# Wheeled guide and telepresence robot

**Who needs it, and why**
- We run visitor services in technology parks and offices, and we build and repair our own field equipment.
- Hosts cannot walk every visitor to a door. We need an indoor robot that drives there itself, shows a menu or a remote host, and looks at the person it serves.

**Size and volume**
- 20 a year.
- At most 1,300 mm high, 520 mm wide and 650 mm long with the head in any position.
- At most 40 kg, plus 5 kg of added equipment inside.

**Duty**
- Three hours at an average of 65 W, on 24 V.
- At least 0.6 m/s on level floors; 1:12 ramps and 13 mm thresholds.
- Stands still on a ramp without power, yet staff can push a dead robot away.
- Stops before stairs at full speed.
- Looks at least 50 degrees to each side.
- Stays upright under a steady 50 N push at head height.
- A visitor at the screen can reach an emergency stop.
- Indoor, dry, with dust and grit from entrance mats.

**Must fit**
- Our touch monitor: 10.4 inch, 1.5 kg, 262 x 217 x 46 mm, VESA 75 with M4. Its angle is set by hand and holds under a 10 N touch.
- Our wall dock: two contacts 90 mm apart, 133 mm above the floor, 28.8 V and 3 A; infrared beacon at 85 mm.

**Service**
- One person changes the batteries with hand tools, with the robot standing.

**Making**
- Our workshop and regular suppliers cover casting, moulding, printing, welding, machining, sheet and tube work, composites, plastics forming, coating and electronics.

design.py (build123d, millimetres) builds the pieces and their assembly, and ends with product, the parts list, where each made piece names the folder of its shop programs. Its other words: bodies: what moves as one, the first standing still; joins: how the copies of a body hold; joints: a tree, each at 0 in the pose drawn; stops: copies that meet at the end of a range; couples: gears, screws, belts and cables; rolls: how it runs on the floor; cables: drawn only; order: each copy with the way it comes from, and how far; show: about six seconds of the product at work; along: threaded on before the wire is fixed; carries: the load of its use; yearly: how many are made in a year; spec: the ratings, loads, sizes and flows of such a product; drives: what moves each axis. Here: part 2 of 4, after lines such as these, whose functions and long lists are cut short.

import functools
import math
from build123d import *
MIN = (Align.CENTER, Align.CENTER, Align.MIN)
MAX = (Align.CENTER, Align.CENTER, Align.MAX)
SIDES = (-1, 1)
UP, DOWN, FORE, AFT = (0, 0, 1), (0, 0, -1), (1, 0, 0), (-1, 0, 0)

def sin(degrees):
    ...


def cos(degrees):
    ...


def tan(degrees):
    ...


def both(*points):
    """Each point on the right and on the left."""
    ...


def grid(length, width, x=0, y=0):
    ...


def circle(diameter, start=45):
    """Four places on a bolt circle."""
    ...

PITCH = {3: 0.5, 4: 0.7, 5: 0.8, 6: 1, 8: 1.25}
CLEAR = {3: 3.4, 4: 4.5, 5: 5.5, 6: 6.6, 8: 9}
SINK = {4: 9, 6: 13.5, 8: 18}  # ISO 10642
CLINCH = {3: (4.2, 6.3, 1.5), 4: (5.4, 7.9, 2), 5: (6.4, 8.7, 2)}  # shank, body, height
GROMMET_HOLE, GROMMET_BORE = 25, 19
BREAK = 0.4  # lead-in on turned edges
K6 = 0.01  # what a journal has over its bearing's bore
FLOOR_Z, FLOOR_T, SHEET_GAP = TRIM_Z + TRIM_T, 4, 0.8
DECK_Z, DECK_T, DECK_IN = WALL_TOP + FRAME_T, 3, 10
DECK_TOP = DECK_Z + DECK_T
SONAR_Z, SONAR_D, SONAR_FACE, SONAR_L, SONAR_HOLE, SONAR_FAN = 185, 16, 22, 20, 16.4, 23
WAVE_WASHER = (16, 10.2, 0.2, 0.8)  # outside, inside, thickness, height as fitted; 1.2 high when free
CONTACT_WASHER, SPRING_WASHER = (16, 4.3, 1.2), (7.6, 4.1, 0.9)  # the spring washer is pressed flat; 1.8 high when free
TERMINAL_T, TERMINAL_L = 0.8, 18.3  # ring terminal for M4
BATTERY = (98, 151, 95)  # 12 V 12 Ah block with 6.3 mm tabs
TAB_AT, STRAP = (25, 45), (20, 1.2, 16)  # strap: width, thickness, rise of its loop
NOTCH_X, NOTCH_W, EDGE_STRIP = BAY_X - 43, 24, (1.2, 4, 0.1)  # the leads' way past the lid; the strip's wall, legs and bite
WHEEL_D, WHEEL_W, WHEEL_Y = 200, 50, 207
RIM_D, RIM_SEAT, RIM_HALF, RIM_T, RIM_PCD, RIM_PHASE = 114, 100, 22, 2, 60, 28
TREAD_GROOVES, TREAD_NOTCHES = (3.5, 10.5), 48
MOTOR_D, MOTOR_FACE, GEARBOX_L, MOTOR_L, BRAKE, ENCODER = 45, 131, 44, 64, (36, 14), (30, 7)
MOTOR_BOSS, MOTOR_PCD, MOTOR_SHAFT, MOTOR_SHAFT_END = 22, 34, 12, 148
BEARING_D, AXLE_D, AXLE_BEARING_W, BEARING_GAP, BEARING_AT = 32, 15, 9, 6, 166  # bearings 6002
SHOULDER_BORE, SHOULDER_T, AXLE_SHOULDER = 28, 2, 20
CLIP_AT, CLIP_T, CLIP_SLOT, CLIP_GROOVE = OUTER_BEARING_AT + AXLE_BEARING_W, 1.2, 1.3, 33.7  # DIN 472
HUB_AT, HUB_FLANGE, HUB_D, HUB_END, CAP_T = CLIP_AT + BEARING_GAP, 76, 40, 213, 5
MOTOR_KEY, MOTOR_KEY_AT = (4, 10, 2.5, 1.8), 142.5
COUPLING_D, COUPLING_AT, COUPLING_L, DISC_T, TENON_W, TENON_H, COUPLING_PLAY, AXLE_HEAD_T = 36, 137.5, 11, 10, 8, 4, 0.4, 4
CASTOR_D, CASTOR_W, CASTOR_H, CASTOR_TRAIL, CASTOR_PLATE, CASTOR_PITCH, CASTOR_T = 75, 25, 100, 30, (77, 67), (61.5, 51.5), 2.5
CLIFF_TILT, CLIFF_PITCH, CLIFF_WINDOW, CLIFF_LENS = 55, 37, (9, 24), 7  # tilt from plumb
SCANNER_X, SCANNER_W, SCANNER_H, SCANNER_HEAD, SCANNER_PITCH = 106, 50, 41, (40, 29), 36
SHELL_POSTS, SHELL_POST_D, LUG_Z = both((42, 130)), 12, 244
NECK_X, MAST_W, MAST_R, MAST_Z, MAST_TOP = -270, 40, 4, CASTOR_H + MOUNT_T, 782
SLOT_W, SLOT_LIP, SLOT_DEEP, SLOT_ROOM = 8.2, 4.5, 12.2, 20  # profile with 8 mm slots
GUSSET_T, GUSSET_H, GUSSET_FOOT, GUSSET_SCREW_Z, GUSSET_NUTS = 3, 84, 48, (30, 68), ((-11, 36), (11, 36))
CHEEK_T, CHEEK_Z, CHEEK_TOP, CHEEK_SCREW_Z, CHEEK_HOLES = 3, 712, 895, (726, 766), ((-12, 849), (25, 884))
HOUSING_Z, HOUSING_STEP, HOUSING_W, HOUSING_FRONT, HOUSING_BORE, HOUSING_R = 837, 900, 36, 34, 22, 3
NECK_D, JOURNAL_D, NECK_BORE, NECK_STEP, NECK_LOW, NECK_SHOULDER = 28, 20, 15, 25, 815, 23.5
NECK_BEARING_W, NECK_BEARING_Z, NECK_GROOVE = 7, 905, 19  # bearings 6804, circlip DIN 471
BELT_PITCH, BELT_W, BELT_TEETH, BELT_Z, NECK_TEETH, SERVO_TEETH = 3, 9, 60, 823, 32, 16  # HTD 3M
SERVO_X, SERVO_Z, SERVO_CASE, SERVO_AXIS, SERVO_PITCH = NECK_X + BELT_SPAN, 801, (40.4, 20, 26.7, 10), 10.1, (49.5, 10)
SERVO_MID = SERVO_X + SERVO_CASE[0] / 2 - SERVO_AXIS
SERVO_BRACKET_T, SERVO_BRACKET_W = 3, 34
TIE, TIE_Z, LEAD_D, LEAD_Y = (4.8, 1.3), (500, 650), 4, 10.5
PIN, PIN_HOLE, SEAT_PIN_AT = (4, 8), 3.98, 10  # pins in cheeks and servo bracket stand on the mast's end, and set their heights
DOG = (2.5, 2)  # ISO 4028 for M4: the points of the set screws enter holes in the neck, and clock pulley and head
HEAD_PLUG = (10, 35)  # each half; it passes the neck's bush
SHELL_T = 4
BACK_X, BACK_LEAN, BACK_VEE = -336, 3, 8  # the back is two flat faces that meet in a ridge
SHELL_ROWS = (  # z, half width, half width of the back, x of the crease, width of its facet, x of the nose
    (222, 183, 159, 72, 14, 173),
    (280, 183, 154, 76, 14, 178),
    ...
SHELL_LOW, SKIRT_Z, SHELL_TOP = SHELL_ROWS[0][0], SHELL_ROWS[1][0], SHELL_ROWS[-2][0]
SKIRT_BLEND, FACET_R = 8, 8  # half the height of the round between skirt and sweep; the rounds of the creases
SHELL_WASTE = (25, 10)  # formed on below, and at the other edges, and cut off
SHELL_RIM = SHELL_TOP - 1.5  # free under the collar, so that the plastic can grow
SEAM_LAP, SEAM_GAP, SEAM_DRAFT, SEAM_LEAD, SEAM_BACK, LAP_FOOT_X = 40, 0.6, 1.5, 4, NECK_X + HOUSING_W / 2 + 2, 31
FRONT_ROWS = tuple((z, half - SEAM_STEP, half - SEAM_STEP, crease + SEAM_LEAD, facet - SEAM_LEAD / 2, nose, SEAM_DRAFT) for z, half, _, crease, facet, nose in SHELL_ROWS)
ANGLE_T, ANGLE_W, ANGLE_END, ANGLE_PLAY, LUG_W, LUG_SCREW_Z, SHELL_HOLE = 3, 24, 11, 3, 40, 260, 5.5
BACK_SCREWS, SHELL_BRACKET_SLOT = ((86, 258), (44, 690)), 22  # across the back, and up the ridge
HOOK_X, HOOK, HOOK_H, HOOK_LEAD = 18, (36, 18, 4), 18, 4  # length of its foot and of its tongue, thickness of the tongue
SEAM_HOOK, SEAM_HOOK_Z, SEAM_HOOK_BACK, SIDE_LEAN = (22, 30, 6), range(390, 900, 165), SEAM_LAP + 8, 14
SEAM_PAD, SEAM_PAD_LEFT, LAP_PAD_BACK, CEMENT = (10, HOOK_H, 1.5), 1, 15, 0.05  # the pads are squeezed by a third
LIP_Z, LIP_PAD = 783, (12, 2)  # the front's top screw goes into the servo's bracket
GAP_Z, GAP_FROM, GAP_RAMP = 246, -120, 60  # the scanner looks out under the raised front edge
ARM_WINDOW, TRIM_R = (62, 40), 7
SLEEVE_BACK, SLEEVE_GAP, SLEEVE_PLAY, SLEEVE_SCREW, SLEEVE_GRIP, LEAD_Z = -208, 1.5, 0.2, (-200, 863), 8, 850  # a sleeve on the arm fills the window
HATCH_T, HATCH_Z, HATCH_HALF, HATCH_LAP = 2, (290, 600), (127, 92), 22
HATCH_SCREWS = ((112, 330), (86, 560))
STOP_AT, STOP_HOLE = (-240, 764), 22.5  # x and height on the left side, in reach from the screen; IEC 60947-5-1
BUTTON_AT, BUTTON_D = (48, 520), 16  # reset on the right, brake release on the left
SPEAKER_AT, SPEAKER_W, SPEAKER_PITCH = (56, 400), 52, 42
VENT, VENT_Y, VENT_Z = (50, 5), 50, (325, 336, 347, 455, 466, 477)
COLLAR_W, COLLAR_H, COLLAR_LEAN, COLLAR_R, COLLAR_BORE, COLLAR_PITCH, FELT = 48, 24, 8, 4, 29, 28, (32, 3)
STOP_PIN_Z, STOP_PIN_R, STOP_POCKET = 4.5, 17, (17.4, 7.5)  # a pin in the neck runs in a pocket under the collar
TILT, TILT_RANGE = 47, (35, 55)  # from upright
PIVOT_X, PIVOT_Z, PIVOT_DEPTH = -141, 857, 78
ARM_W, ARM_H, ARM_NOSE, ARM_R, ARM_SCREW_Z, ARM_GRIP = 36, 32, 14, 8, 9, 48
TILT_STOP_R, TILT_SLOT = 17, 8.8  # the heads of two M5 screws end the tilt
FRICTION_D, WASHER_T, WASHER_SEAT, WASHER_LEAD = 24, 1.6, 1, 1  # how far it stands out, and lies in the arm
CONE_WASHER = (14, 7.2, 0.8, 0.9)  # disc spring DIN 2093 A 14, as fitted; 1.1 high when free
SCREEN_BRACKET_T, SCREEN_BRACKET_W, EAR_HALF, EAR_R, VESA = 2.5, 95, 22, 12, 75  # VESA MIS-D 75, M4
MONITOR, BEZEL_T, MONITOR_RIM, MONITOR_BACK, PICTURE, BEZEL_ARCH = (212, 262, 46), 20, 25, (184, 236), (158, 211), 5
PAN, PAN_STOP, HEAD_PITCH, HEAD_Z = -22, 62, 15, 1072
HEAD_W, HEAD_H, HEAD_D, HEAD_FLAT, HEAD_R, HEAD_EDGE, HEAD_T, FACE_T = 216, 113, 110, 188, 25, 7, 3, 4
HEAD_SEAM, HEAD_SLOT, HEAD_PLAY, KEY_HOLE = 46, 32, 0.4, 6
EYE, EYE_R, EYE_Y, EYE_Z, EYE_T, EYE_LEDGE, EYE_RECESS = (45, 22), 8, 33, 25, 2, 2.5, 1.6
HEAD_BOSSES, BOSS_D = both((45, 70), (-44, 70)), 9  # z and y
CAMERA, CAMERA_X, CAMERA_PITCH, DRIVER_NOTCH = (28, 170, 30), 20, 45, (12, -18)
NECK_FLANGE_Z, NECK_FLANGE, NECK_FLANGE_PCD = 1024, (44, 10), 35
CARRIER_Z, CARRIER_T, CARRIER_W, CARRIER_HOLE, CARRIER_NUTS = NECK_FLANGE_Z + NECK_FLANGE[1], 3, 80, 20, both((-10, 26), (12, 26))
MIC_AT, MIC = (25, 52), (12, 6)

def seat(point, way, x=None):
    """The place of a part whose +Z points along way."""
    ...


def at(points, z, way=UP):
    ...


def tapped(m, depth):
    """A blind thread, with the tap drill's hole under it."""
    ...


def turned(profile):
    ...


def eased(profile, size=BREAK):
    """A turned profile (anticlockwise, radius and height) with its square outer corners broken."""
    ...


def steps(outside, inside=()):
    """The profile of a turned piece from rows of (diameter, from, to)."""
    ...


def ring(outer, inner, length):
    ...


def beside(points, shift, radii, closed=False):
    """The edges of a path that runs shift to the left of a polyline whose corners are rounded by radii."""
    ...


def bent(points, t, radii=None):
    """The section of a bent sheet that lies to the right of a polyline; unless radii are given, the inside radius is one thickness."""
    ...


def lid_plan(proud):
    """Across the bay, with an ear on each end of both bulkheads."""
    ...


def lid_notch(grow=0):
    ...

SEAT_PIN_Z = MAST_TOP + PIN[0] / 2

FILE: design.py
def make_mast_gusset():
    with BuildPart() as gusset:
        with BuildSketch(Plane.YZ):
            add(bent([(GUSSET_FOOT, 0), (0, 0), (0, GUSSET_H)], GUSSET_T))
        extrude(amount=MAST_W / 2, both=True)
        with Locations(*GUSSET_NUTS):
            Hole(CLEAR[5] / 2, GUSSET_T)
        with Locations(*(seat((0, 0, z), (0, 1, 0)) for z in GUSSET_SCREW_Z)):
            Hole(CLEAR[5] / 2, GUSSET_T)
    return gusset.part


def make_cheek():
    """X is forward from the neck's axis, Y the height."""
    back, front = -HOUSING_W / 2 - 2, HOUSING_FRONT
    with BuildPart() as cheek:
        with BuildSketch() as plan:
            Polygon((back, CHEEK_Z), (-back, CHEEK_Z), (-back, HOUSING_Z), (front, HOUSING_Z + 24), (front, CHEEK_TOP), (back, CHEEK_TOP), align=None)
            fillet(plan.vertices(), 4)
            with Locations(*CHEEK_HOLES, *((0, z) for z in CHEEK_SCREW_Z)):
                Circle(CLEAR[5] / 2, mode=Mode.SUBTRACT)
            with Locations((SEAT_PIN_AT, SEAT_PIN_Z)):
                Circle(PIN_HOLE / 2, mode=Mode.SUBTRACT)
        extrude(amount=CHEEK_T)
    return cheek.part


SERVO_SCREWS = grid(*SERVO_PITCH, SERVO_MID)


def make_servo_bracket():
    """About the top of its bend, on the mast's front face; its lip slopes as the shell's front does."""
    shift = NECK_X + MAST_W / 2
    lip = Pos(-shift, 0, -SERVO_Z) * LIP * Pos(0, 0, -SHELL_T - LIP_PAD[1])
    up = lip.x_axis.direction
    corner, tip = lip.position - up * (lip.position.Z / up.Z), lip.position - up * ANGLE_END
    with BuildPart() as bracket:
        with BuildSketch(Plane.XZ):
            add(bent([(0, CHEEK_Z - SERVO_Z), (0, 0), (corner.X, 0), (tip.X, tip.Z)], SERVO_BRACKET_T))
        extrude(amount=SERVO_BRACKET_W / 2, both=True)
        with BuildSketch():
            with Locations((SERVO_MID - shift, 0)):  # with room to tighten the belt
                RectangleRounded(SERVO_CASE[0] + 1.4, SERVO_CASE[1] + 1, 1)
            with Locations(*((x - shift, y) for x, y in SERVO_SCREWS)):
                Circle(3 / 2)
        extrude(amount=-SERVO_BRACKET_T, mode=Mode.SUBTRACT)
        with Locations(*(seat((0, 0, z - SERVO_Z), FORE) for z in CHEEK_SCREW_Z)):
            Hole(CLEAR[5] / 2, SERVO_BRACKET_T)
        with Locations(seat((0, SEAT_PIN_AT, SEAT_PIN_Z - SERVO_Z), FORE)):
            Hole(PIN_HOLE / 2, SERVO_BRACKET_T)
        with Locations(lip):
            Hole(4 / 2, SERVO_BRACKET_T)
    return bracket.part


HOUSING_H = SHELL_TOP - HOUSING_Z
HOUSING_SEAT, CLIP_ROOM = SHELL_TOP - NECK_BEARING_Z, (29, 3)
HOUSING_THREADS = [
    *(((x, y, 0), UP, 3, 9) for x, y in grid(COLLAR_PITCH, COLLAR_PITCH)),
    *(((x, side * MAST_W / 2, z - SHELL_TOP), (0, side, 0), 5, 10) for x, z in CHEEK_HOLES for side in SIDES),
    *(((HOUSING_FRONT, 0, PIVOT_Z + way * ARM_SCREW_Z - SHELL_TOP), FORE, 5, 14) for way in SIDES),
]


def make_neck_housing():
    """About the middle of its top face."""
    with BuildPart() as housing:
        with BuildSketch():
            RectangleRounded(HOUSING_W, HOUSING_W, HOUSING_R)
        extrude(amount=HOUSING_STEP - SHELL_TOP)
        with Locations((-MAST_W / 2, 0, -HOUSING_H)):
            Box(MAST_W / 2 + HOUSING_FRONT, MAST_W, HOUSING_STEP - HOUSING_Z, align=(Align.MIN, Align.CENTER, Align.MIN))
        for d, depth in ((BEARING_D, HOUSING_SEAT), (CLIP_ROOM[0], HOUSING_SEAT + CLIP_ROOM[1]), (HOUSING_BORE, HOUSING_H)):
            Cylinder(d / 2, depth, align=MAX, mode=Mode.SUBTRACT)
        Cone(BEARING_D / 2 - 1, BEARING_D / 2 + BREAK, 1 + BREAK, align=MAX, mode=Mode.SUBTRACT)
        for point, way, m, depth in HOUSING_THREADS:
            add(seat(point, way) * turned(tapped(m, depth)), mode=Mode.SUBTRACT)
    return housing.part


NECK = steps(
    [
        (JOURNAL_D - 0.04, NECK_LOW - SHELL_TOP, -HOUSING_SEAT - CLIP_SLOT), (JOURNAL_D + K6, -HOUSING_SEAT, 0), (NECK_SHOULDER, 0, 1),
        (NECK_D, 1, NECK_FLANGE_Z - SHELL_TOP), (NECK_STEP - 0.04, NECK_FLANGE_Z - SHELL_TOP, CARRIER_Z - 0.5 - SHELL_TOP),
    ],
    [(NECK_BORE, NECK_LOW - SHELL_TOP, CARRIER_Z - 0.5 - SHELL_TOP)],
)
NECK_SPACER = ring(BEARING_D - 0.1, SHOULDER_BORE, HOUSING_SEAT - 2 * NECK_BEARING_W)
NECK_FLANGE_PROFILE = ring(NECK_FLANGE[0], NECK_STEP, NECK_FLANGE[1])
SET_SCREW_WAYS = [(cos(a), sin(a), 0) for a in (135, 225)]
PULLEY_FACE, PULLEY_HUB, PULLEY_HUB_D = BELT_W + 1, 7, 32
PULLEY_SCREW_Z = PULLEY_FACE / 2 + 1 + PULLEY_HUB / 2
NECK_HOLES = [  # height, direction, the neck's diameter there, the hole's
    (STOP_PIN_Z, FORE, NECK_D, PIN_HOLE),
    *((z - SHELL_TOP, way, d, DOG[0] + 0.1) for z, d in ((BELT_Z + PULLEY_SCREW_Z, JOURNAL_D), (CARRIER_Z - NECK_FLANGE[1] / 2, NECK_STEP)) for way in SET_SCREW_WAYS),
]


def make_neck():
    """About the shoulder that stands on the upper bearing; +X is the way the head looks."""
    with BuildPart() as neck:
        add(turned(NECK))
        with BuildSketch(Plane.XY.offset(-HOUSING_SEAT)):
            Circle(JOURNAL_D)
            Circle(NECK_GROOVE / 2, mode=Mode.SUBTRACT)
        extrude(amount=-CLIP_SLOT, mode=Mode.SUBTRACT)
        for z, way, outside, d in NECK_HOLES:
            with Locations(seat((0, 0, z), way)):
                Cylinder(d / 2, outside, align=MIN, mode=Mode.SUBTRACT)
    return neck.part


def make_neck_spacer():
    return turned(NECK_SPACER)


def make_neck_flange():
    with BuildPart() as flange:
        add(turned(NECK_FLANGE_PROFILE))
        with Locations(*circle(NECK_FLANGE_PCD, 0)):
            Hole(3 / 2)
        with Locations(*(seat((0, 0, NECK_FLANGE[1] / 2), way) for way in SET_SCREW_WAYS)):
            Cylinder(4 / 2, NECK_FLANGE[0], align=MIN, mode=Mode.SUBTRACT)
    return flange.part


def make_collar():
    with BuildPart() as collar:
        with BuildSketch():
            RectangleRounded(COLLAR_W, COLLAR_W, COLLAR_R + COLLAR_H * tan(COLLAR_LEAN))
        extrude(amount=COLLAR_H, taper=COLLAR_LEAN)
        with Locations((0, 0, COLLAR_H)):
            CounterBoreHole(COLLAR_BORE / 2, FELT[0] / 2, FELT[1])
            with GridLocations(COLLAR_PITCH, COLLAR_PITCH, 2, 2):
                Hole(CLEAR[3] / 2)
        with BuildSketch():  # the pin meets its two flat ends
            reach = STOP_POCKET[0]
            Polygon((0, 0), *((2 * reach * cos(a), 2 * reach * sin(a)) for a in (-PAN_STOP, 0, PAN_STOP)), align=None)
            Circle(reach, mode=Mode.INTERSECT)
            with PolarLocations(reach / 2, 2, -PAN_STOP, 2 * PAN_STOP, endpoint=True):
                SlotCenterToCenter(reach, PIN[0])
        extrude(amount=STOP_POCKET[1], mode=Mode.SUBTRACT)
    return collar.part


def make_felt_ring():
    with BuildPart() as felt:
        with BuildSketch():
            Circle(FELT[0] / 2)
            Circle(NECK_D / 2 - 0.2, mode=Mode.SUBTRACT)  # it wipes the neck
        extrude(amount=FELT[1])
    return felt.part


# Shell and hatch

def ridge_x(z):
    return BACK_X + (z - SHELL_LOW) * tan(BACK_LEAN)


def shell_corners(z, half, back, crease, facet, nose, draft=0):
    """The left half of a section: ridge, the two ends of the rear facet, the two ends of the front facet, nose."""
    corner = ridge_x(z) + back * tan(BACK_VEE)
    flank = corner + 1.35 * (half - back)
    points = ((ridge_x(z), 0), (corner, back), (flank, half + (crease - flank) * tan(draft)), (crease, half), (crease + 2 * facet, half - facet), (nose, 0))
    return [Vector(x, y, z) for x, y in points]


def shell_rings(rows, wall):
    """Each row's corners, moved in by wall, square to the sloping faces."""
    rings, out = [shell_corners(*row) for row in rows], []
    for k, corners in enumerate(rings):
        rises = [b - a for a, b in zip(rings[max(k - 1, 0)], rings[min(k + 1, len(rings) - 1)])]
        chord = corners[5] - corners[4]
        ways = [b - a for a, b in zip(corners, corners[1:5])] + [chord.rotate(Axis.Z, math.degrees(math.atan2(chord.X, -chord.Y))), Vector(0, -1)]
        inward = [Vector(way.Y, -way.X).normalized() for way in ways]
        moved = []
        for i, (corner, rise) in enumerate(zip(corners, rises)):
            m, n = inward[i - 1], inward[i]
            p, q = (wall * math.hypot(1, normal.dot(rise) / rise.Z) for normal in (m, n))
            moved.append(corner + (Vector(q / n.X, 0) if i in (0, 5) else Vector(p * n.Y - q * m.Y, m.X * q - n.X * p) / m.cross(n).Z))
        out.append(moved)
    return out


def front_section(corners, wall):
    left = [corners[2] - Vector(1, -tan(SEAM_DRAFT)) * 2 * wall, *corners[3:5]]
    right = [Vector(p.X, -p.Y, p.Z) for p in left[::-1]]
    right_edges, left_edges = ([beside(points, 0, [0, FACET_R - wall, 0])[0][k] for k in (0, 2, 1)] for points in (right, left))
    return Wire([*right_edges, Edge.make_line(right[-1], left[0]), *left_edges, Edge.make_three_point_arc(left[-1], corners[5], right[0])])


def side_section(corners, wall):
    """The left side, drawn on past the ridge and past the crease."""
    past = SHELL_WASTE[1] + wall
    edge = corners[3] + Vector(3 * past, 0)
    start, end = corners[0] - Vector(tan(BACK_VEE), 1) * past, edge + Vector(tan(BACK_VEE), -1) * (edge.Y + past)
    rounded = beside([start, *corners[1:3], edge], 0, [0, FACET_R - wall, FACET_R - wall, 0])[0]
    return Wire([*(rounded[k] for k in (0, 3, 1, 4, 2)), Edge.make_line(edge, end), Edge.make_line(end, start)])


def between(low, high, z):
    return [p + (q - p) * ((z - p.Z) / (q.Z - p.Z)) for p, q in zip(low, high)]


@functools.cache
def shell_body(rows, section, wall=0):
    """The upright skirt and the sweep above it, with the waste at both ends; with wall, the room inside."""
    skirt, sweep = shell_rings(rows[:2], wall), shell_rings(rows[1:], wall)
    knee = between(*skirt, SKIRT_Z - wall / 3)
    start, sweep[0] = between(*skirt, knee[0].Z - SKIRT_BLEND), between(knee, sweep[1], knee[0].Z + SKIRT_BLEND)
    blend = [[a * (1 - t) ** 2 + b * 2 * t * (1 - t) + c * t ** 2 for a, b, c in zip(start, knee, sweep[0])] for t in (0, 0.5, 1)]
    if wall:  # the room closes before the faces do
        sweep[-1] = between(*sweep[-3:-1], SHELL_TOP + 2 * SHELL_WASTE[1])
    low = Solid.make_loft([section(between(*skirt, SHELL_LOW - SHELL_WASTE[0]), wall), section(start, wall)], ruled=True)
    middle, high = (Solid.make_loft([section(corners, wall) for corners in rings]) for rings in (blend, sweep))
    return low.fuse(middle, high.split(Plane.XY.offset(SHELL_TOP + SHELL_WASTE[1]), Keep.BOTTOM))


def crease(back=0):
    """As seen from the side, so far behind the crease: a line up the skirt, then arcs up the sweep."""
    points = [(x - back, z) for z, _, _, x, _, _ in SHELL_ROWS]
    return [Edge.make_line(*points[:2]), *(Edge.make_three_point_arc(*points[k:k + 3]) for k in range(1, len(points) - 2, 2))]


def side_outline():
    """What is kept of a side, in X and height."""
    edges = crease()
    low, high = edges[0] @ 0, edges[-1] @ 1
    with BuildSketch(mode=Mode.PRIVATE) as outline:
        with BuildLine():
            add(edges)
            Polyline(high, (BACK_X - 20, high.Y), (BACK_X - 20, low.Y), low)
        make_face()
        Polygon((GAP_FROM, SHELL_LOW), (-BACK_X, SHELL_LOW), (-BACK_X, GAP_Z), (GAP_FROM + GAP_RAMP, GAP_Z), align=None, mode=Mode.SUBTRACT)
        with Locations((NECK_X, SHELL_RIM)):
            Rectangle(200, 100, align=(Align.CENTER, Align.MIN), mode=Mode.SUBTRACT)
    return outline.sketch


def front_outline():
    """What is kept of the front, in X and height; its laps are wider at the screws, and at the top stop short of the neck's housing."""
    edges = crease(SEAM_LAP)
    low, high = edges[0] @ 0, edges[-1] @ 1
    with BuildSketch(mode=Mode.PRIVATE) as outline:
        with BuildLine():
            add(edges)
            Polyline(high, (-BACK_X, high.Y), (-BACK_X, low.Y), low)
        make_face()
        with Locations((LAP_FOOT_X, SHELL_LOW)):
            Rectangle(SEAM_LAP, 100, align=Align.MIN)
        Polygon((SEAM_BACK, GAP_Z), (-BACK_X - 1, GAP_Z), (-BACK_X - 1, SHELL_RIM), (SEAM_BACK, SHELL_RIM), align=None, mode=Mode.INTERSECT)
    return outline.sketch


HATCH = Pos(ridge_x(0), 0, 0) * Rot(0, BACK_LEAN, 0)  # Z runs up the ridge


def on_back(y, z):
    """A place on the shell's back, y across its face from the ridge, with +Z outward."""
    side = math.copysign(1, y)
    return HATCH * seat((abs(y) * sin(BACK_VEE), y * cos(BACK_VEE), z), (-cos(BACK_VEE), side * sin(BACK_VEE), 0), UP)


HATCH_SEATS = [on_back(side * y, z) for y, z in HATCH_SCREWS for side in SIDES]
SPEAKERS = [on_back(side * SPEAKER_AT[0], SPEAKER_AT[1]) for side in SIDES]
SPEAKER_STUDS = [place * Pos(x, y) for place in SPEAKERS for x, y in grid(SPEAKER_PITCH, SPEAKER_PITCH)]
HATCH_INSERT_D = 5
BUTTONS = [on_back(side * BUTTON_AT[0], BUTTON_AT[1]) for side in SIDES]
BACK_SEATS = [on_back(side * y, z) for y, z in BACK_SCREWS for side in SIDES]


def on_sweep(column, z):
    """A column of the shell's rows at a height, and its slope there, by the parabola through the three nearest rows."""
    (z0, a), (z1, b), (_, c) = sorted((row[0], row[column]) for row in sorted(SHELL_ROWS, key=lambda row: abs(row[0] - z))[:3])
    step = z1 - z0
    u, rise, bow = (z - z1) / step, (c - a) / 2, a - 2 * b + c
    return b + rise * u + bow * u * u / 2, (rise + bow * u) / step


(STOP_Y, STOP_SLOPE), (LIP_X, LIP_SLOPE) = on_sweep(1, STOP_AT[1]), on_sweep(5, LIP_Z)
STOP = seat((STOP_AT[0], STOP_Y, STOP_AT[1]), (0, 1, -STOP_SLOPE), FORE)
LIP = seat((LIP_X, 0, LIP_Z), (1, 0, -LIP_SLOPE), (LIP_SLOPE, 0, 1))
LAP_CREASE = between(*shell_rings(FRONT_ROWS[:2], 0), LUG_SCREW_Z)[3]
LAP_Y = LAP_CREASE.Y + (LAP_CREASE.X - SHELL_POSTS[0][0]) * tan(SEAM_DRAFT)
LUG_SLOT = (LAP_Y - SHELL_POSTS[1][1]) * cos(SEAM_DRAFT) - SHELL_T
LUGS = [Pos(x, y, LUG_Z) * Rot(0, 0, -math.copysign(90 + SEAM_DRAFT, y)) * Pos(-LUG_SLOT, 0) for x, y in SHELL_POSTS]
LAP_SEATS = [place * seat((-SHELL_T, 0, LUG_SCREW_Z - LUG_Z), AFT) for place in LUGS]
BACK_INSIDE = [(place * Pos(0, 0, -SHELL_T)).position for place in BACK_SEATS]
SHELL_BRACKET_UP = (BACK_INSIDE[0].Z - DECK_TOP) / cos(BACK_LEAN)
SHELL_BRACKETS = [Pos(p.X, p.Y, DECK_TOP) * Rot(0, 0, -math.copysign(BACK_VEE, p.Y)) * Pos(-SHELL_BRACKET_UP * sin(BACK_LEAN), 0) for p in BACK_INSIDE[:2]]
SHELL_BRACKET_SCREWS = [tuple((place * Pos(SHELL_BRACKET_SLOT, 0)).position)[:2] for place in SHELL_BRACKETS]
MAST_BRACKETS = [HATCH * seat((MAST_W / 2 * tan(BACK_VEE) + SHELL_T / cos(BACK_VEE), side * MAST_W / 2, BACK_SCREWS[1][1]), (0, side, 0), FORE) for side in SIDES]
MAST_BRACKET_UP = (BACK_INSIDE[3] - MAST_BRACKETS[1].position).length
MAST_BRACKET_SLOT = (NECK_X - MAST_BRACKETS[1].position.X) / cos(BACK_LEAN)
MAST_BRACKET_Z = MAST_BRACKETS[1].position.Z - MAST_BRACKET_SLOT * sin(BACK_LEAN)


def hatch_opening():
    """Across and up."""
    (low, high), (wide, narrow) = HATCH_Z, (half - HATCH_LAP for half in HATCH_HALF)
    with BuildSketch(mode=Mode.PRIVATE) as opening:
        Polygon((-wide, low + HATCH_LAP), (wide, low + HATCH_LAP), (narrow, high - HATCH_LAP), (-narrow, high - HATCH_LAP), align=None)
        fillet(opening.vertices(), 2 * TRIM_R)
    return opening.sketch


def arm_window(inset=0):
    with BuildSketch(mode=Mode.PRIVATE) as window:
        with Locations((0, PIVOT_Z)):
            RectangleRounded(*(size - 2 * inset for size in ARM_WINDOW), TRIM_R - inset)
    return window.sketch


def make_shell():
    """The front, with a lap along each crease."""
    with BuildPart() as shell:
        add(shell_body(FRONT_ROWS, front_section))
        add(shell_body(FRONT_ROWS, front_section, SHELL_T), mode=Mode.SUBTRACT)
        extrude(Plane.XZ * front_outline(), amount=200, both=True, mode=Mode.INTERSECT)
        extrude(Plane.YZ.offset(SEAM_BACK) * arm_window(), amount=150, mode=Mode.SUBTRACT)
        for place in LAP_SEATS:
            add(place * turned([(0, -2 * SHELL_T), (CLEAR[4] / 2, -2 * SHELL_T), (CLEAR[4] / 2, (CLEAR[4] - SINK[4]) / 2), (SINK[4] / 2 + 1, 1), (0, 1)]), mode=Mode.SUBTRACT)
        with Locations(LIP):
            Cylinder(SHELL_HOLE / 2, 3 * SHELL_T, mode=Mode.SUBTRACT)
    return shell.part


@functools.cache
def side_cover():
    """The left one, without the stop button's hole."""
    with BuildPart(mode=Mode.PRIVATE) as side:
        add(shell_body(SHELL_ROWS, side_section))
        add(shell_body(SHELL_ROWS, side_section, SHELL_T), mode=Mode.SUBTRACT)
        extrude(Plane.XZ.offset(-SHEET_GAP / 2) * side_outline(), amount=200, dir=(0, 1, 0), mode=Mode.INTERSECT)
        extrude(Plane.YZ.offset(NECK_X) * hatch_opening(), amount=100, dir=AFT, mode=Mode.SUBTRACT)
        for places, d in ((HATCH_SEATS, HATCH_INSERT_D), (BACK_SEATS, SHELL_HOLE)):
            with Locations(*places[1::2]):
                Cylinder(d / 2, 3 * SHELL_T, mode=Mode.SUBTRACT)
    return side.part


def make_left_side():
    with BuildPart() as side:
        add(side_cover())
        with Locations(STOP):
            Cylinder(STOP_HOLE / 2, 3 * SHELL_T, mode=Mode.SUBTRACT)
    return side.part


def make_right_side():
    with BuildPart() as side:
        mirror(side_cover(), about=Plane.XZ)
    return side.part


def slotted_angle(slot_at, nut_at, angle, width=ANGLE_W):
    """About its heel. The foot runs along +X and has a slot, by which the angle is set to its cover; the upright takes a clinch nut."""
    up = Vector(cos(angle), 0, sin(angle))
    tip = up * (nut_at + ANGLE_END)
    with BuildPart(mode=Mode.PRIVATE) as bracket:
        with BuildSketch(Plane.XZ):
            add(bent([(slot_at + ANGLE_END, 0), (0, 0), (tip.X, tip.Z)], ANGLE_T))
        extrude(amount=width / 2, both=True)
        with BuildSketch():
            with Locations((slot_at, 0)):
                SlotCenterToCenter(2 * ANGLE_PLAY, CLEAR[5])
        extrude(amount=ANGLE_T, mode=Mode.SUBTRACT)
        with Locations(seat(up * nut_at, (-up.Z, 0, up.X))):
            Hole(CLINCH[4][0] / 2, ANGLE_T)
    return bracket.part


def make_shell_lug():
    return slotted_angle(LUG_SLOT, LUG_SCREW_Z - LUG_Z, 90, LUG_W)


def make_shell_bracket():
    return slotted_angle(SHELL_BRACKET_SLOT, SHELL_BRACKET_UP, 90 - BACK_LEAN)


def make_mast_bracket():
    return slotted_angle(MAST_BRACKET_SLOT, MAST_BRACKET_UP, 90 - BACK_VEE)


def in_side(side, back, z):
    """A place on the inside of a side, so far behind its front edge, with +Z inward."""
    (half, slope), (edge, _) = on_sweep(1, z), on_sweep(3, z)
    return seat((edge - back, side * half, z), (0, -side, slope), FORE) * Pos(0, 0, SHELL_T)


def lap_depth(back):
    """From the inside of a side to the inside of the front's lap, so far behind the side's edge."""
    return (SEAM_GAP + (SEAM_LAP - back) * tan(SEAM_DRAFT) + SHELL_T) * cos(SIDE_LEAN)


def pad_reach(sizes):
    """From a hook's throat to the middle of the pad on its tongue."""
    return sizes[1] - HOOK_LEAD - SEAM_PAD[0] / 2


HOOK_Y = SHELL_ROWS[0][1] - SHELL_T
HOOK_GAP = HOOK_Y - LAP_Y - (SHELL_POSTS[0][0] - HOOK_X - pad_reach(HOOK)) * tan(SEAM_DRAFT) + SHELL_T + ANGLE_T + SEAM_PAD_LEFT
SEAM_HOOK_GAP = lap_depth(SEAM_HOOK_BACK - pad_reach(SEAM_HOOK)) + SEAM_PAD_LEFT - CEMENT


def hook(sizes, gap):
    """About its throat. Its foot is cemented to a side, at Z = 0; its tongue points forward, and has a lead-in."""
    foot, tongue, t = sizes
    with BuildPart(mode=Mode.PRIVATE) as part:
        with BuildSketch(Plane.XZ):
            Polygon((0, 0), (0, gap), (tongue - HOOK_LEAD, gap), (tongue, gap + t / 2), (tongue, gap + t), (-foot / 2, gap + t), (-foot, t), (-foot, 0), align=None)
        extrude(amount=HOOK_H / 2, both=True)
    return part.part


def make_side_hook():
    """On the skirt; it slides in behind the lug."""
    return hook(HOOK, HOOK_GAP)


def make_seam_hook():
    """It slides in behind the lap, whose draft draws the side tight as it comes home."""
    return hook(SEAM_HOOK, SEAM_HOOK_GAP)


def make_seam_pad():
    with BuildPart() as pad:
        with BuildSketch():
            RectangleRounded(*SEAM_PAD[:2], 1)
        extrude(amount=SEAM_PAD[2])
    return pad.part


def make_hatch():
    reach = HATCH_HALF[0] + 10
    with BuildPart() as hatch:
        with BuildSketch(Plane.XY.offset(HATCH_Z[0])):
            add(bent([(reach * sin(BACK_VEE), reach * cos(BACK_VEE)), (0, 0), (reach * sin(BACK_VEE), -reach * cos(BACK_VEE))], HATCH_T))
        extrude(amount=HATCH_Z[1] - HATCH_Z[0])
        flat = HATCH.inverse()
        for side in SIDES:
            with BuildSketch(Plane(flat * on_back(side * HATCH_HALF[0], HATCH_Z[0])), mode=Mode.PRIVATE) as edge:
                rise, taper = HATCH_Z[1] - HATCH_Z[0], HATCH_HALF[1] - HATCH_HALF[0]
                Polygon((0, 0), (rise, side * taper), (rise, side * 20), (0, side * 20), align=None)
            extrude(edge.sketch, amount=2 * HATCH_T, both=True, mode=Mode.SUBTRACT)
        with BuildSketch(*(Plane(flat * on_back(side * VENT_Y, z)) for side in SIDES for z in VENT_Z)):
            SlotOverall(*VENT, rotation=90)
        extrude(amount=HATCH_T, mode=Mode.SUBTRACT)
        grille = [place * Pos(x, y) for place in SPEAKERS for x, y in [(0, 0), *circle(18), *circle(25, 0), *circle(36, 22.5), *circle(36, 67.5)]]
        for places, d in ((HATCH_SEATS, CLEAR[4]), (SPEAKER_STUDS, 3), (grille, 6), (BUTTONS, BUTTON_D + 0.2)):
            with Locations(*(flat * place for place in places)):
                Hole(d / 2, 2 * HATCH_T)
    return hatch.part


# Screen

ARM_ROOT = NECK_X + HOUSING_FRONT - PIVOT_X
ARM_BORE, PIVOT_HOLE = 9, 6.1
ARM_THREADS = [((-TILT_STOP_R, side * ARM_W / 2, 0), (0, side, 0), 5, 10) for side in SIDES]
SLEEVE_THREAD = ((SLEEVE_SCREW[0] - PIVOT_X, -ARM_W / 2, SLEEVE_SCREW[1] - PIVOT_Z), (0, -1, 0), 4, 10)
SLEEVE_SEAT = seat((SLEEVE_SCREW[0], -ARM_W / 2 - SLEEVE_PLAY - SLEEVE_GRIP, SLEEVE_SCREW[1]), (0, -1, 0))
WINDOW_Y = (ARM_W + ARM_WINDOW[0]) / 4


def make_screen_arm():
    """About the pivot."""
    with BuildPart() as arm:
        with BuildSketch(Plane.XZ) as side:
            with Locations((ARM_ROOT, 0)):
                Rectangle(ARM_NOSE - ARM_ROOT, ARM_H, align=(Align.MIN, Align.CENTER))
            fillet(side.vertices().group_by(Axis.X)[-1], ARM_R)
            Circle(PIVOT_HOLE / 2, mode=Mode.SUBTRACT)
        extrude(amount=ARM_W / 2, both=True)
        with Locations(*(seat((0, side * ARM_W / 2, 0), (0, side, 0)) for side in SIDES)):
            Hole(FRICTION_D / 2, WASHER_SEAT)
        for point, way, m, depth in [*ARM_THREADS, SLEEVE_THREAD]:
            add(seat(point, way) * turned(tapped(m, depth)), mode=Mode.SUBTRACT)
        with Locations(*(seat((ARM_NOSE, 0, way * ARM_SCREW_Z), FORE) for way in SIDES)):
            CounterBoreHole(CLEAR[5] / 2, ARM_BORE / 2, ARM_NOSE - ARM_ROOT - ARM_GRIP)
    return arm.part


def make_arm_sleeve():
    """It shuts the window, flush with the shell, and so keeps fingers from the belt; the monitor's leads are laid into its notches."""
    with BuildPart() as sleeve:
        with BuildSketch(Plane.YZ.offset(SLEEVE_BACK)):
            add(arm_window(SLEEVE_GAP))
            with Locations((0, PIVOT_Z)):
                Rectangle(ARM_W + 2 * SLEEVE_PLAY, ARM_H + 2 * SLEEVE_PLAY, mode=Mode.SUBTRACT)
            with Locations(*((side * (WINDOW_Y + ARM_W / 2), LEAD_Z) for side in SIDES)):
                SlotCenterToCenter(ARM_W, LEAD_D + 1, mode=Mode.SUBTRACT)
        extrude(amount=PIVOT_X - SLEEVE_BACK)
        chamfer(sleeve.faces().sort_by(Axis.X)[0].inner_wires()[0].edges(), 0.6)
        add(shell_body(FRONT_ROWS, front_section), mode=Mode.INTERSECT)
        with Locations(SLEEVE_SEAT):
            Cylinder(CLEAR[4] / 2, SLEEVE_GRIP, align=MAX, mode=Mode.SUBTRACT)
            Cylinder(SINK[4] / 2, SLEEVE_GRIP, align=MIN, mode=Mode.SUBTRACT)
    return sleeve.part


FRICTION_R = FRICTION_D / 2 + 0.04  # tight in the arm
FRICTION_WASHER = eased([(3.2, -WASHER_SEAT), (FRICTION_R, -WASHER_SEAT), (FRICTION_R, WASHER_T - WASHER_LEAD), (FRICTION_R - WASHER_LEAD, WASHER_T), (3.2, WASHER_T)], 0.2)


def make_friction_washer():
    """Its chamfer leads the bracket's ear on."""
    return turned(FRICTION_WASHER)


EAR_Y = ARM_W / 2 + WASHER_T
EAR_H = PIVOT_DEPTH - MONITOR[2]


def make_screen_bracket():
    """About the pivot, with +Z toward the screen and +X down its slope."""
    t, outer = SCREEN_BRACKET_T, EAR_Y + SCREEN_BRACKET_T
    with BuildPart() as bracket:
        with BuildSketch(Plane.XY.offset(EAR_H)) as plate:
            RectangleRounded(SCREEN_BRACKET_W, SCREEN_BRACKET_W, 6)
            with Locations(*both((0, outer - 2 * t - 2 + VESA / 2))):
                Rectangle(2 * EAR_HALF + 2 * t, VESA, mode=Mode.SUBTRACT)
            with GridLocations(VESA, VESA, 2, 2):
                Circle(CLEAR[4] / 2, mode=Mode.SUBTRACT)
        extrude(amount=-t)
        with BuildSketch(Plane.YZ):
            add(bent([(-outer, -EAR_HALF), (-outer, EAR_H), (outer, EAR_H), (outer, -EAR_HALF)], t))
        extrude(amount=EAR_HALF, both=True)
        with BuildSketch(Plane.XZ):
            Rectangle(3 * EAR_HALF, 2 * EAR_HALF, align=(Align.CENTER, Align.MAX))
            RectangleRounded(2 * EAR_HALF, 2 * EAR_HALF, EAR_R, mode=Mode.SUBTRACT)
            Circle(6.2 / 2)
            SlotArc(Edge.make_circle(TILT_STOP_R, Plane.XY, 270 - TILT_RANGE[1], 270 - TILT_RANGE[0]), TILT_SLOT)
        extrude(amount=outer, both=True, mode=Mode.SUBTRACT)
    return bracket.part


# Head: +X is the way it looks

HEAD_FLOOR = HEAD_T - HEAD_H / 2
NECK_AT_FLOOR = (HEAD_FLOOR - HEAD_T / 2) * tan(HEAD_PITCH)
HEAD_INSERT = (4, 6)
HEAD_IN_CARRIER = Pos(0, 0, HEAD_Z - CARRIER_Z) * Rot(0, -HEAD_PITCH, 0)


def head_section(inset=0):
    x, y = HEAD_FLAT / 2, HEAD_H / 2
    with BuildSketch(mode=Mode.PRIVATE) as section:
        with BuildLine():
            for side in SIDES:
                Line((-x, side * y), (x, side * y))
                ThreePointArc((side * x, y), (side * HEAD_W / 2, 0), (side * x, -y))
        make_face()
        fillet(section.vertices(), HEAD_R)
        if inset:
            offset(amount=-inset)
    return section.sketch

def make_head_back():
    with BuildPart() as back:
        extrude(Plane.YZ.offset(-HEAD_D / 2) * head_section(), amount=HEAD_D / 2 + HEAD_SEAM, dir=FORE)
        chamfer(back.edges().group_by(Axis.X)[0], HEAD_T)
        extrude(Plane.YZ.offset(HEAD_T - HEAD_D / 2) * head_section(HEAD_T), amount=HEAD_D, dir=FORE, mode=Mode.SUBTRACT)
        with BuildSketch(Plane.XY.offset(HEAD_FLOOR)):  # slides over the neck
            with Locations((NECK_AT_FLOOR + HEAD_D / 2, 0)):
                SlotCenterToCenter(HEAD_D, HEAD_SLOT)
        extrude(amount=-HEAD_T, mode=Mode.SUBTRACT)
        with Locations((*MIC_AT, HEAD_FLOOR)):
            Cone(MIC[0] / 2 + 2 + MIC[1], MIC[0] / 2 + 2, MIC[1], align=MIN)
            Cylinder(MIC[0] / 2 - 0.2, MIC[1], align=MIN, mode=Mode.SUBTRACT)  # grips the rubber holder
            Hole(1.5, HEAD_T)
        with Locations(*(seat((-HEAD_D / 2, y, z), AFT) for z, y in HEAD_BOSSES + CARRIER_NUTS)):
            Hole(CLEAR[3] / 2, HEAD_T)
        with Locations(*(HEAD_IN_CARRIER.inverse() * seat((0, 0, -NECK_FLANGE[1] / 2), way) for way in SET_SCREW_WAYS)):  # a key loosens the whole head from behind
            Cylinder(KEY_HOLE / 2, HEAD_D, align=MIN, mode=Mode.SUBTRACT)
    return back.part


def make_head_face():
    inner, back = HEAD_D / 2 - FACE_T, HEAD_T - HEAD_D / 2
    with BuildPart() as face:
        extrude(Plane.YZ.offset(HEAD_SEAM) * head_section(), amount=HEAD_D / 2 - HEAD_SEAM, dir=FORE)
        fillet(face.edges().group_by(Axis.X)[-1], HEAD_EDGE)
        extrude(Plane.YZ.offset(HEAD_SEAM) * head_section(HEAD_T + HEAD_PLAY), amount=4, dir=AFT)  # the lip that centres it
        extrude(Plane.YZ.offset(inner) * head_section(HEAD_T + HEAD_PLAY + 2), amount=20, dir=AFT, mode=Mode.SUBTRACT)
        with BuildSketch(Plane.XY.offset(HEAD_FLOOR)):  # the tongue that closes the slot
            with Locations((NECK_AT_FLOOR + 6, 0)):
                Rectangle(HEAD_SEAM - NECK_AT_FLOOR - 6, HEAD_SLOT - 2 * HEAD_PLAY, align=(Align.MIN, Align.CENTER))
            with Locations((NECK_AT_FLOOR, 0)):
                Circle(HEAD_SLOT / 2, mode=Mode.SUBTRACT)
        extrude(amount=-HEAD_T)
        with BuildSketch(Plane.YZ.offset(inner)):
            with Locations(*((y, z) for z, y in HEAD_BOSSES)):
                Circle(BOSS_D / 2)
        extrude(amount=back - inner)
        with Locations(*(seat((back, y, z), AFT) for z, y in HEAD_BOSSES)):
            Hole(HEAD_INSERT[0] / 2, HEAD_INSERT[1] + 2)
        for ledge, depth in ((EYE_LEDGE, FACE_T - EYE_RECESS), (0, FACE_T)):
            with BuildSketch(Plane.YZ.offset(inner)):
                with Locations(*((side * EYE_Y, EYE_Z) for side in SIDES)):
                    RectangleRounded(EYE[0] + 2 * ledge, EYE[1] + 2 * ledge, EYE_R + ledge)
            extrude(amount=depth, mode=Mode.SUBTRACT)
    return face.part


def make_eye_window():
    with BuildPart() as window:
        with BuildSketch():
            lap = EYE_LEDGE - 0.3
            RectangleRounded(EYE[0] + 2 * lap, EYE[1] + 2 * lap, EYE_R + lap)
        extrude(amount=EYE_T)
    return window.part


def make_camera_carrier():
    """About the neck's axis; its two uprights lean back with the head."""
    def upright(x, top):
        tip = (HEAD_IN_CARRIER * Pos(x, 0, top)).position
        return [(tip.X, tip.Z), (tip.X + tip.Z * tan(HEAD_PITCH), 0)]

    back = HEAD_T - HEAD_D / 2
    with BuildPart() as carrier:
        with BuildSketch(Plane.XZ):
            add(bent([*upright(CAMERA_X, EYE_Z + 12), *upright(back, CARRIER_NUTS[-1][0] + 8)[::-1]], CARRIER_T))
        extrude(amount=CARRIER_W / 2, both=True)
        with BuildSketch(Plane(HEAD_IN_CARRIER * seat((CAMERA_X, 0, DRIVER_NOTCH[1]), FORE, (0, 1, 0)))):  # lets a driver down to the front screw
            RectangleRounded(DRIVER_NOTCH[0], HEAD_H, 3, align=(Align.CENTER, Align.MIN))
        extrude(amount=-CARRIER_T, mode=Mode.SUBTRACT)
        Hole(CARRIER_HOLE / 2, CARRIER_T)
        with Locations(*circle(NECK_FLANGE_PCD, 0)):
            Hole(CLEAR[3] / 2, CARRIER_T)
        with Locations(*(HEAD_IN_CARRIER * seat((CAMERA_X, side * CAMERA_PITCH / 2, EYE_Z), FORE) for side in SIDES)):
            Hole(CLEAR[3] / 2, 2 * CARRIER_T)
        with Locations(*(HEAD_IN_CARRIER * seat((back, y, z), AFT) for z, y in CARRIER_NUTS)):
            Hole(CLINCH[3][0] / 2, 2 * CARRIER_T)
    return carrier.part


# Standard parts

def hexagon(flats, z, height):
    with BuildSketch(Plane.XY.offset(z), mode=Mode.PRIVATE) as section:
        RegularPolygon(flats / 2, 6, major_radius=False)
    return Solid.extrude(section.sketch.face(), (0, 0, height))


def shank(m, length):
    return [(0, -length), (m / 2 - 0.6 * PITCH[m], -length), (m / 2, 0.6 * PITCH[m] - length)]


@functools.cache
def make_cap_screw(m, length):
    head, key = {3: (5.5, 2.5), 4: (7, 3), 5: (8.5, 4), 6: (10, 5)}[m]
    with BuildPart() as screw:
        add(turned([*shank(m, length), (m / 2, 0), (head / 2, 0), (head / 2, 0.9 * m), (0.45 * head, m), (0, m)]))
        add(hexagon(key, m, -0.55 * m), mode=Mode.SUBTRACT)
    return screw.part


@functools.cache
def make_button_screw(m, length):
    head, height, key = {3: (5.7, 1.65, 2), 4: (7.6, 2.2, 2.5), 5: (9.5, 2.75, 3), 6: (10.5, 3.3, 4), 8: (14, 4.4, 5)}[m]
    with BuildPart() as screw:
        with BuildSketch(Plane.XZ):
            with BuildLine():
                Polyline((0.65 * key, height), (0, height), *shank(m, length), (m / 2, 0), (head / 2, 0), (head / 2, 0.15 * height))
                RadiusArc((head / 2, 0.15 * height), (0.65 * key, height), -0.65 * head)
            make_face()
        revolve(axis=Axis.Z)
        add(hexagon(key, height, -0.6 * height), mode=Mode.SUBTRACT)
    return screw.part


@functools.cache
def make_countersunk_screw(m, length):
    with BuildPart() as screw:
        add(turned([*shank(m, length), (m / 2, -0.62 * m), (1.12 * m, 0), (0, 0)]))
        add(hexagon({4: 2.5, 6: 4, 8: 5}[m], 0, -0.44 * m), mode=Mode.SUBTRACT)
    return screw.part


def make_wheel_bolt():
    with BuildPart() as bolt:
        add(turned([*shank(6, 12), (3, 0), (0, 0)]))
        add(hexagon(10, 0, 4))
    return bolt.part


def make_set_screw(m, length):
    """With a dog point."""
    with BuildPart() as screw:
        add(turned([(0, -length), (DOG[0] / 2, -length), (DOG[0] / 2, DOG[1] - length), *shank(m, length - DOG[1])[1:], (m / 2, 0), (0, 0)]))
        add(hexagon(m / 2, 0, -m / 2), mode=Mode.SUBTRACT)
    return screw.part


def make_lock_nut(m):
    flats, thread_h, height = {4: (7, 3.2, 5), 6: (10, 5.2, 7)}[m]
    with BuildPart() as nut:
        add(hexagon(flats, 0, thread_h))
        add(turned([(0, thread_h), (0.47 * flats, thread_h), (0.4 * flats, height), (0, height)]))
        Hole(m / 2)
    return nut.part


def make_ring_terminal():
    with BuildPart() as terminal:
        with BuildSketch():
            Circle(8.5 / 2)
            Rectangle(8, 3.4, align=(Align.MIN, Align.CENTER))
            Circle(4.3 / 2, mode=Mode.SUBTRACT)
        extrude(amount=TERMINAL_T)
        with Locations(seat((7.8, 0, 2), FORE)):  # insulated barrel
            Cylinder(4 / 2, TERMINAL_L - 7.8, align=MIN)
    return terminal.part


def make_wave_washer():
    outer, inner, t, height = WAVE_WASHER
    rims = [Edge.make_spline([(d / 2 * cos(a), d / 2 * sin(a), (height - t) / 2 * (1 + cos(3 * a))) for a in range(0, 360, 10)], periodic=True) for d in (inner, outer)]
    with BuildPart() as washer:
        extrude(Face.make_surface_from_curves(*rims), amount=t, dir=UP)
    return washer.part


def make_spring_washer():
    outer, inner, t = SPRING_WASHER
    with BuildPart() as washer:
        add(make_tube(outer, inner, 0, t))
        with Locations(Pos(outer / 2, 0, t / 2) * Rot(30, 0, 0)):  # the split
            Box(outer / 2, 0.3, 4 * t, mode=Mode.SUBTRACT)
    return washer.part


def make_dowel(d, length):
    return turned(eased([(0, 0), (d / 2, 0), (d / 2, length), (0, length)], d / 10))


def make_nut(m, flats, height):
    with BuildPart() as nut:
        add(hexagon(flats, 0, height))
        Hole(m / 2)
    return nut.part


def make_tube(outer, inner, low, high):
    """Washers, standoffs, inserts and studs."""
    return turned([(inner / 2, low), (outer / 2, low), (outer / 2, high), (inner / 2, high)])


def make_clinch_nut(m):
    neck, body, height = CLINCH[m]
    return turned([(m / 2, -0.9), (neck / 2, -0.9), (neck / 2, 0), (body / 2, 0), (body / 2, height), (m / 2, height)])


def make_key(width, length):
    with BuildPart() as key:
        with BuildSketch():
            SlotOverall(length, width)
        extrude(amount=width)
    return key.part


def make_circlip(outer, inner, lug_r, gap):
    with BuildPart() as clip:
        with BuildSketch():
            Circle(outer / 2)
            Circle(inner / 2, mode=Mode.SUBTRACT)
            with Locations(*((side * (gap / 2 + 1.8), -lug_r) for side in SIDES)):
                Circle(2)
                Circle(0.9, mode=Mode.SUBTRACT)
            Rectangle(gap, outer, align=(Align.CENTER, Align.MAX), mode=Mode.SUBTRACT)
        extrude(amount=CLIP_T)
    return clip.part


def make_bearing_ring(outer, inner, width):
    return turned(eased([(inner / 2, 0), (outer / 2, 0), (outer / 2, width), (inner / 2, width)], 0.3))


def make_slot_nut():
    with BuildPart() as nut:
        with BuildSketch(Plane.YZ):
            half = [(4.4, -6.4), (6.75, -4), (6.75, 0), (3.9, 0), (3.9, 1.2)]
            Polygon(*half, *((-y, z) for y, z in half[::-1]), align=None)
        extrude(amount=11, both=True)
        with Locations((7, 0, -5.6)):  # the sprung ball that keeps it at its height
            Sphere(2.1)
        Hole(5 / 2)
    return nut.part


def make_grommet():
    hole, bore, flange = GROMMET_HOLE / 2, GROMMET_BORE / 2, GROMMET_HOLE / 2 + 3
    return turned([(bore, -DECK_T - 3), (hole - 1, -DECK_T - 3), (hole + 0.8, -DECK_T), (hole, -DECK_T), (hole, 0), (flange, 0), (flange - 1, 2), (bore + 0.7, 2), (bore, 1.3)])


def make_edge_strip():
    """A rubber channel, bent round the lid's notch."""
    wall, leg, bite = EDGE_STRIP
    with BuildPart() as strip:
        with BuildSketch(Plane.XY.offset(-wall)):
            add(lid_notch(leg))
            add(lid_notch(-wall), mode=Mode.SUBTRACT)
            add(lid_plan(-SHEET_GAP / 2), mode=Mode.INTERSECT)
        extrude(amount=DECK_T + 2 * wall)
        with BuildSketch(Plane.XY.offset(bite)):
            add(lid_notch(leg + wall))
            add(lid_notch(), mode=Mode.SUBTRACT)
        extrude(amount=DECK_T - 2 * bite, mode=Mode.SUBTRACT)
    return strip.part


def make_cable_bush():
    """Pushed into the top of the neck."""
    r, bore = NECK_BORE / 2, NECK_BORE / 2 - 1.5
    return turned([(bore, -9), (r - 0.5, -9), (r + 0.2, -8), (r + 0.2, 0), (r + 2, 0), (r + 2, 4.5), (bore + 1, 4.5), (bore, 3.5)])


def make_cone_washer():
    outer, inner, t, height = CONE_WASHER
    return turned([(outer / 2, 0), (outer / 2, t), (inner / 2, height), (inner / 2, height - t)])


HEAD_PLUG_X = NECK_X + MAST_W / 2 + math.sqrt(HEAD_PLUG[0] ** 2 - SLOT_W ** 2) / 2  # it lies in the slot's mouth


def make_cable_tie():
    """Drawn round the mast, and the leads and the socket on its front face."""
    width, t = TIE
    with BuildPart() as tie:
        for grow, mode in ((t, Mode.ADD), (0, Mode.SUBTRACT)):
            with BuildSketch():
                with GridLocations(MAST_W - 2 * MAST_R, MAST_W - 2 * MAST_R, 2, 2):
                    Circle(MAST_R + grow)
                with Locations(*both(((MAST_W + LEAD_D) / 2, LEAD_Y + 2))):
                    Circle(LEAD_D / 2 + grow)
                with Locations((HEAD_PLUG_X - NECK_X, 0)):
                    Circle(HEAD_PLUG[0] / 2 + grow)
                make_hull()
            extrude(amount=width / 2, both=True, mode=mode)
        with Locations((0, MAST_W / 2 + 3)):
            Box(8, 5, 7.9)
    return tie.part


# Bought units

def make_tyre():
    r, w, seat_r, bead = WHEEL_D / 2, WHEEL_W / 2, RIM_SEAT / 2, RIM_HALF - RIM_T
    with BuildPart() as tyre:
        with BuildSketch(Plane.XZ):
            with BuildLine():
                Polyline((RIM_D / 2 + 1, bead), (seat_r, bead), (seat_r, -bead), (RIM_D / 2 + 1, -bead))
                for side in SIDES:
                    ThreePointArc((RIM_D / 2 + 1, side * bead), (r - 25, side * w), (r - 6, side * (w - 7)))
                ThreePointArc((r - 6, w - 7), (r, 0), (r - 6, 7 - w))
            make_face()
            with Locations(*((r + 2 - z * z / 54, side * z) for z in TREAD_GROOVES for side in SIDES)):
                Rectangle(8, 1.8, mode=Mode.SUBTRACT)
        revolve(axis=Axis.Z)
        for side in SIDES:
            with BuildSketch(Plane.XY.offset(side * (TREAD_GROOVES[-1] + 2.5))):
                with PolarLocations(r - 2, TREAD_NOTCHES):
                    Rectangle(12, 2.5)
            extrude(amount=side * w, mode=Mode.SUBTRACT)
    return tyre.part


def make_rim():
    """Two pressed halves, back to back."""
    web, seat_r = HUB_FLANGE / 2 + 1, RIM_SEAT / 2
    half = [(HUB_D / 2, RIM_T), (web, RIM_T), (web + 4, RIM_T + 4), (web + 6, 15), (seat_r - 2, RIM_HALF - 1), (seat_r, RIM_HALF), (RIM_D / 2 - 2, RIM_HALF), (RIM_D / 2, RIM_HALF + 1), (RIM_D / 2, RIM_HALF - RIM_T), (seat_r, RIM_HALF - RIM_T)]
    with BuildPart() as rim:
        add(turned([*half, *((r, -z) for r, z in half[::-1])]))
        with Locations(*circle(RIM_PCD, RIM_PHASE)):
            Hole(CLEAR[6] / 2)
        with Locations(Rot(0, 0, RIM_PHASE + 200) * seat((web + 7, 0, 9), (-1, 0, 2))):  # valve
            Cylinder(3, 14, align=MIN)
    return rim.part


def make_gearbox():
    with BuildPart() as gearbox:
        add(turned(steps([(MOTOR_D, -GEARBOX_L, 0), (MOTOR_BOSS, 0, 2)])))
        with Locations((0, 0, 2)):
            Hole(7.6, 12)
        with Locations(*circle(MOTOR_PCD)):
            Hole(4 / 2, 9)
    return gearbox.part


MOTOR_END = -GEARBOX_L - MOTOR_L
MOTOR_SOCKETS = {  # how far up and along the axis
    "motor": (MOTOR_D / 2 + 2, MOTOR_END + 8), "brake": (BRAKE[0] / 2 + 2, MOTOR_END - BRAKE[1] / 2), "encoder": (ENCODER[0] / 2 + 2, MOTOR_END - BRAKE[1] - ENCODER[1] / 2),
}


def make_motor():
    with BuildPart() as motor:
        add(turned(steps([(MOTOR_D - 0.5, MOTOR_END, -GEARBOX_L)])))
        with Locations((0, *MOTOR_SOCKETS["motor"])):
            Box(12, 6, 8, align=(Align.CENTER, Align.MAX, Align.CENTER))
    return motor.part


def make_motor_brake():
    """On the motor's rear shaft, with the encoder behind it."""
    end = MOTOR_END - BRAKE[1]
    with BuildPart() as brake:
        add(turned(steps([(ENCODER[0], end - ENCODER[1], end), (BRAKE[0], end, MOTOR_END)])))
        with Locations(*((0, *MOTOR_SOCKETS[name]) for name in ("brake", "encoder"))):
            Box(10, 6, 5, align=(Align.CENTER, Align.MAX, Align.CENTER))
    return brake.part


def make_motor_shaft():
    with BuildPart() as shaft:
        add(turned(steps([(15, -10, COUPLING_AT - MOTOR_FACE), (MOTOR_SHAFT - 0.02, COUPLING_AT - MOTOR_FACE, MOTOR_SHAFT_END - MOTOR_FACE)])))
        with BuildSketch(Plane.YZ.offset(MOTOR_SHAFT / 2)):
            with Locations((0, MOTOR_KEY_AT - MOTOR_FACE)):
                SlotOverall(MOTOR_KEY[1], MOTOR_KEY[0], rotation=90)
        extrude(amount=-MOTOR_KEY[2], mode=Mode.SUBTRACT)
    return shaft.part


CASTOR_AXLE = (-CASTOR_TRAIL, 0, CASTOR_D / 2 - CASTOR_H)
CASTOR_CROWN, CASTOR_HUB, CASTOR_RACE, CASTOR_BOLT = -11.5, 32, 50, 8


def make_castor_plate():
    with BuildPart() as plate:
        with BuildSketch():
            RectangleRounded(*CASTOR_PLATE, 6)
            with GridLocations(*CASTOR_PITCH, 2, 2):
                Circle(8.2 / 2, mode=Mode.SUBTRACT)
        extrude(amount=-CASTOR_T)
        under = CASTOR_CROWN - CASTOR_T - 0.2  # upper race, and the king pin riveted under the fork
        add(turned([(0, under - 2.4), (5, under - 2.4), (7.4, under), (5, under), (5, -7), (23, -7), (18, -CASTOR_T), (0, -CASTOR_T)]))
    return plate.part


def make_castor_fork():
    half = CASTOR_HUB / 2 + CASTOR_T
    with BuildPart() as fork:
        with BuildSketch(Plane.YZ):
            add(bent([(-half, -CASTOR_H), (-half, CASTOR_CROWN), (half, CASTOR_CROWN), (half, -CASTOR_H)], CASTOR_T))
        extrude(amount=CASTOR_D, both=True)
        with BuildSketch(Plane.XZ):
            with Locations(CASTOR_AXLE[::2]):
                Circle(1.3 * CASTOR_BOLT)
            with Locations((0, CASTOR_CROWN - 4)):
                Rectangle(CASTOR_RACE, 10)
            make_hull()
        extrude(amount=CASTOR_D, both=True, mode=Mode.INTERSECT)
        with Locations((0, 0, CASTOR_CROWN)):
            Cone(CASTOR_RACE / 2, 23, 4.5, align=MIN)
            Cylinder(5.1, 12, mode=Mode.SUBTRACT)
        for side in SIDES:
            place = seat(CASTOR_AXLE, (0, side, 0))
            add(place * make_tube(CASTOR_BOLT, 0, 0, half))
            add(place * hexagon(13, half, 5))
    return fork.part


def make_castor_wheel():
    r, w, hub = CASTOR_D / 2, CASTOR_W / 2, CASTOR_HUB / 2 - 0.2
    half = [(CASTOR_BOLT / 2 + 0.1, hub), (9, hub), (9, 5), (r - 12, 5), (r - 10, w), (r - 3, w), (r, w - 3)]
    return turned([*half, *((x, -z) for x, z in half[::-1])])


def make_battery():
    with BuildPart() as battery:
        with BuildSketch():
            RectangleRounded(*BATTERY[:2], 3)
        extrude(amount=BATTERY[2])
        with Locations(*((side * TAB_AT[0], -TAB_AT[1], BATTERY[2]) for side in SIDES)):
            Box(6.3, 10, 5, align=MIN)
    return battery.part


def make_battery_strap():
    width, t, rise = STRAP
    with BuildPart() as strap:
        with BuildSketch(Plane.XZ):
            for grow, mode in ((t, Mode.ADD), (0, Mode.SUBTRACT)):
                half = [(BATTERY[0] / 2 + grow, -grow), (BATTERY[0] / 2 + grow, BATTERY[2] + grow), (BATTERY[0] / 4, BATTERY[2] + rise + grow)]
                Polygon(*half, *((-x, z) for x, z in half[::-1]), align=None, mode=mode)
        extrude(amount=width / 2, both=True)
    return strap.part


def make_dock_sensor():
    with BuildPart() as sensor:
        add(turned(steps([(SONAR_D, -SONAR_L, 0), (SONAR_FACE, 0, 3), (SONAR_D - 2, 3, 8)])))
        chamfer(sensor.edges().group_by(Axis.Z)[-1], 0.2)
    return sensor.part


BUTTON_L = 33


def make_push_button():
    """The button is drawn as one with its barrel."""
    return turned(steps([(BUTTON_D - 5, -BUTTON_L, -26), (BUTTON_D - 1.5, -26, -15), (BUTTON_D, -15, 0), (BUTTON_D + 2, 0, 2), (12, 2, 2.3)]))


def make_head_connector():
    """Either half, from the joint."""
    d, length = HEAD_PLUG
    return turned(steps([(d, 0, length - 8), (d - 3, length - 8, length)]))


def make_sonar():
    with BuildPart() as sonar:
        add(turned(steps([(SONAR_D, -SONAR_L, 0), (SONAR_FACE, 0, 3)])))
        chamfer(sonar.edges().group_by(Axis.Z)[-1], 0.3)
        with BuildSketch(Plane.XY.offset(3)):
            Circle(SONAR_D / 2)
            Circle(SONAR_D / 2 - 1, mode=Mode.SUBTRACT)
        extrude(amount=-1, mode=Mode.SUBTRACT)
    return sonar.part


def make_ring_nut(thread, outer, height=4):
    with BuildPart() as nut:
        with BuildSketch():
            Circle(outer / 2)
            Circle(thread / 2, mode=Mode.SUBTRACT)
            with PolarLocations(outer / 2, 6, 30):
                Circle(1, mode=Mode.SUBTRACT)
        extrude(amount=-height)
    return nut.part


def make_cliff_sensor():
    with BuildPart() as sensor:
        Box(13, 29, 13, align=MIN)
        with BuildSketch():
            SlotCenterToCenter(CLIFF_PITCH, 7.5, rotation=90)
            with GridLocations(0, CLIFF_PITCH, 1, 2):
                Circle(1.6, mode=Mode.SUBTRACT)
        extrude(amount=2)
        with GridLocations(0, 15, 1, 2):
            Cylinder(CLIFF_LENS / 2, 2, align=MAX)
    return sensor.part


def make_scanner():
    with BuildPart() as scanner:
        with BuildSketch():
            RectangleRounded(SCANNER_W, SCANNER_W, 4)
        extrude(amount=SCANNER_H)
        with Locations((0, 0, SCANNER_H)):
            Cone(SCANNER_HEAD[0] / 2, SCANNER_HEAD[0] / 2 - 2, SCANNER_HEAD[1], align=MIN)
        with Locations(*at(both((0, SCANNER_PITCH / 2)), 0, DOWN)):
            Hole(3 / 2, 7)
    return scanner.part
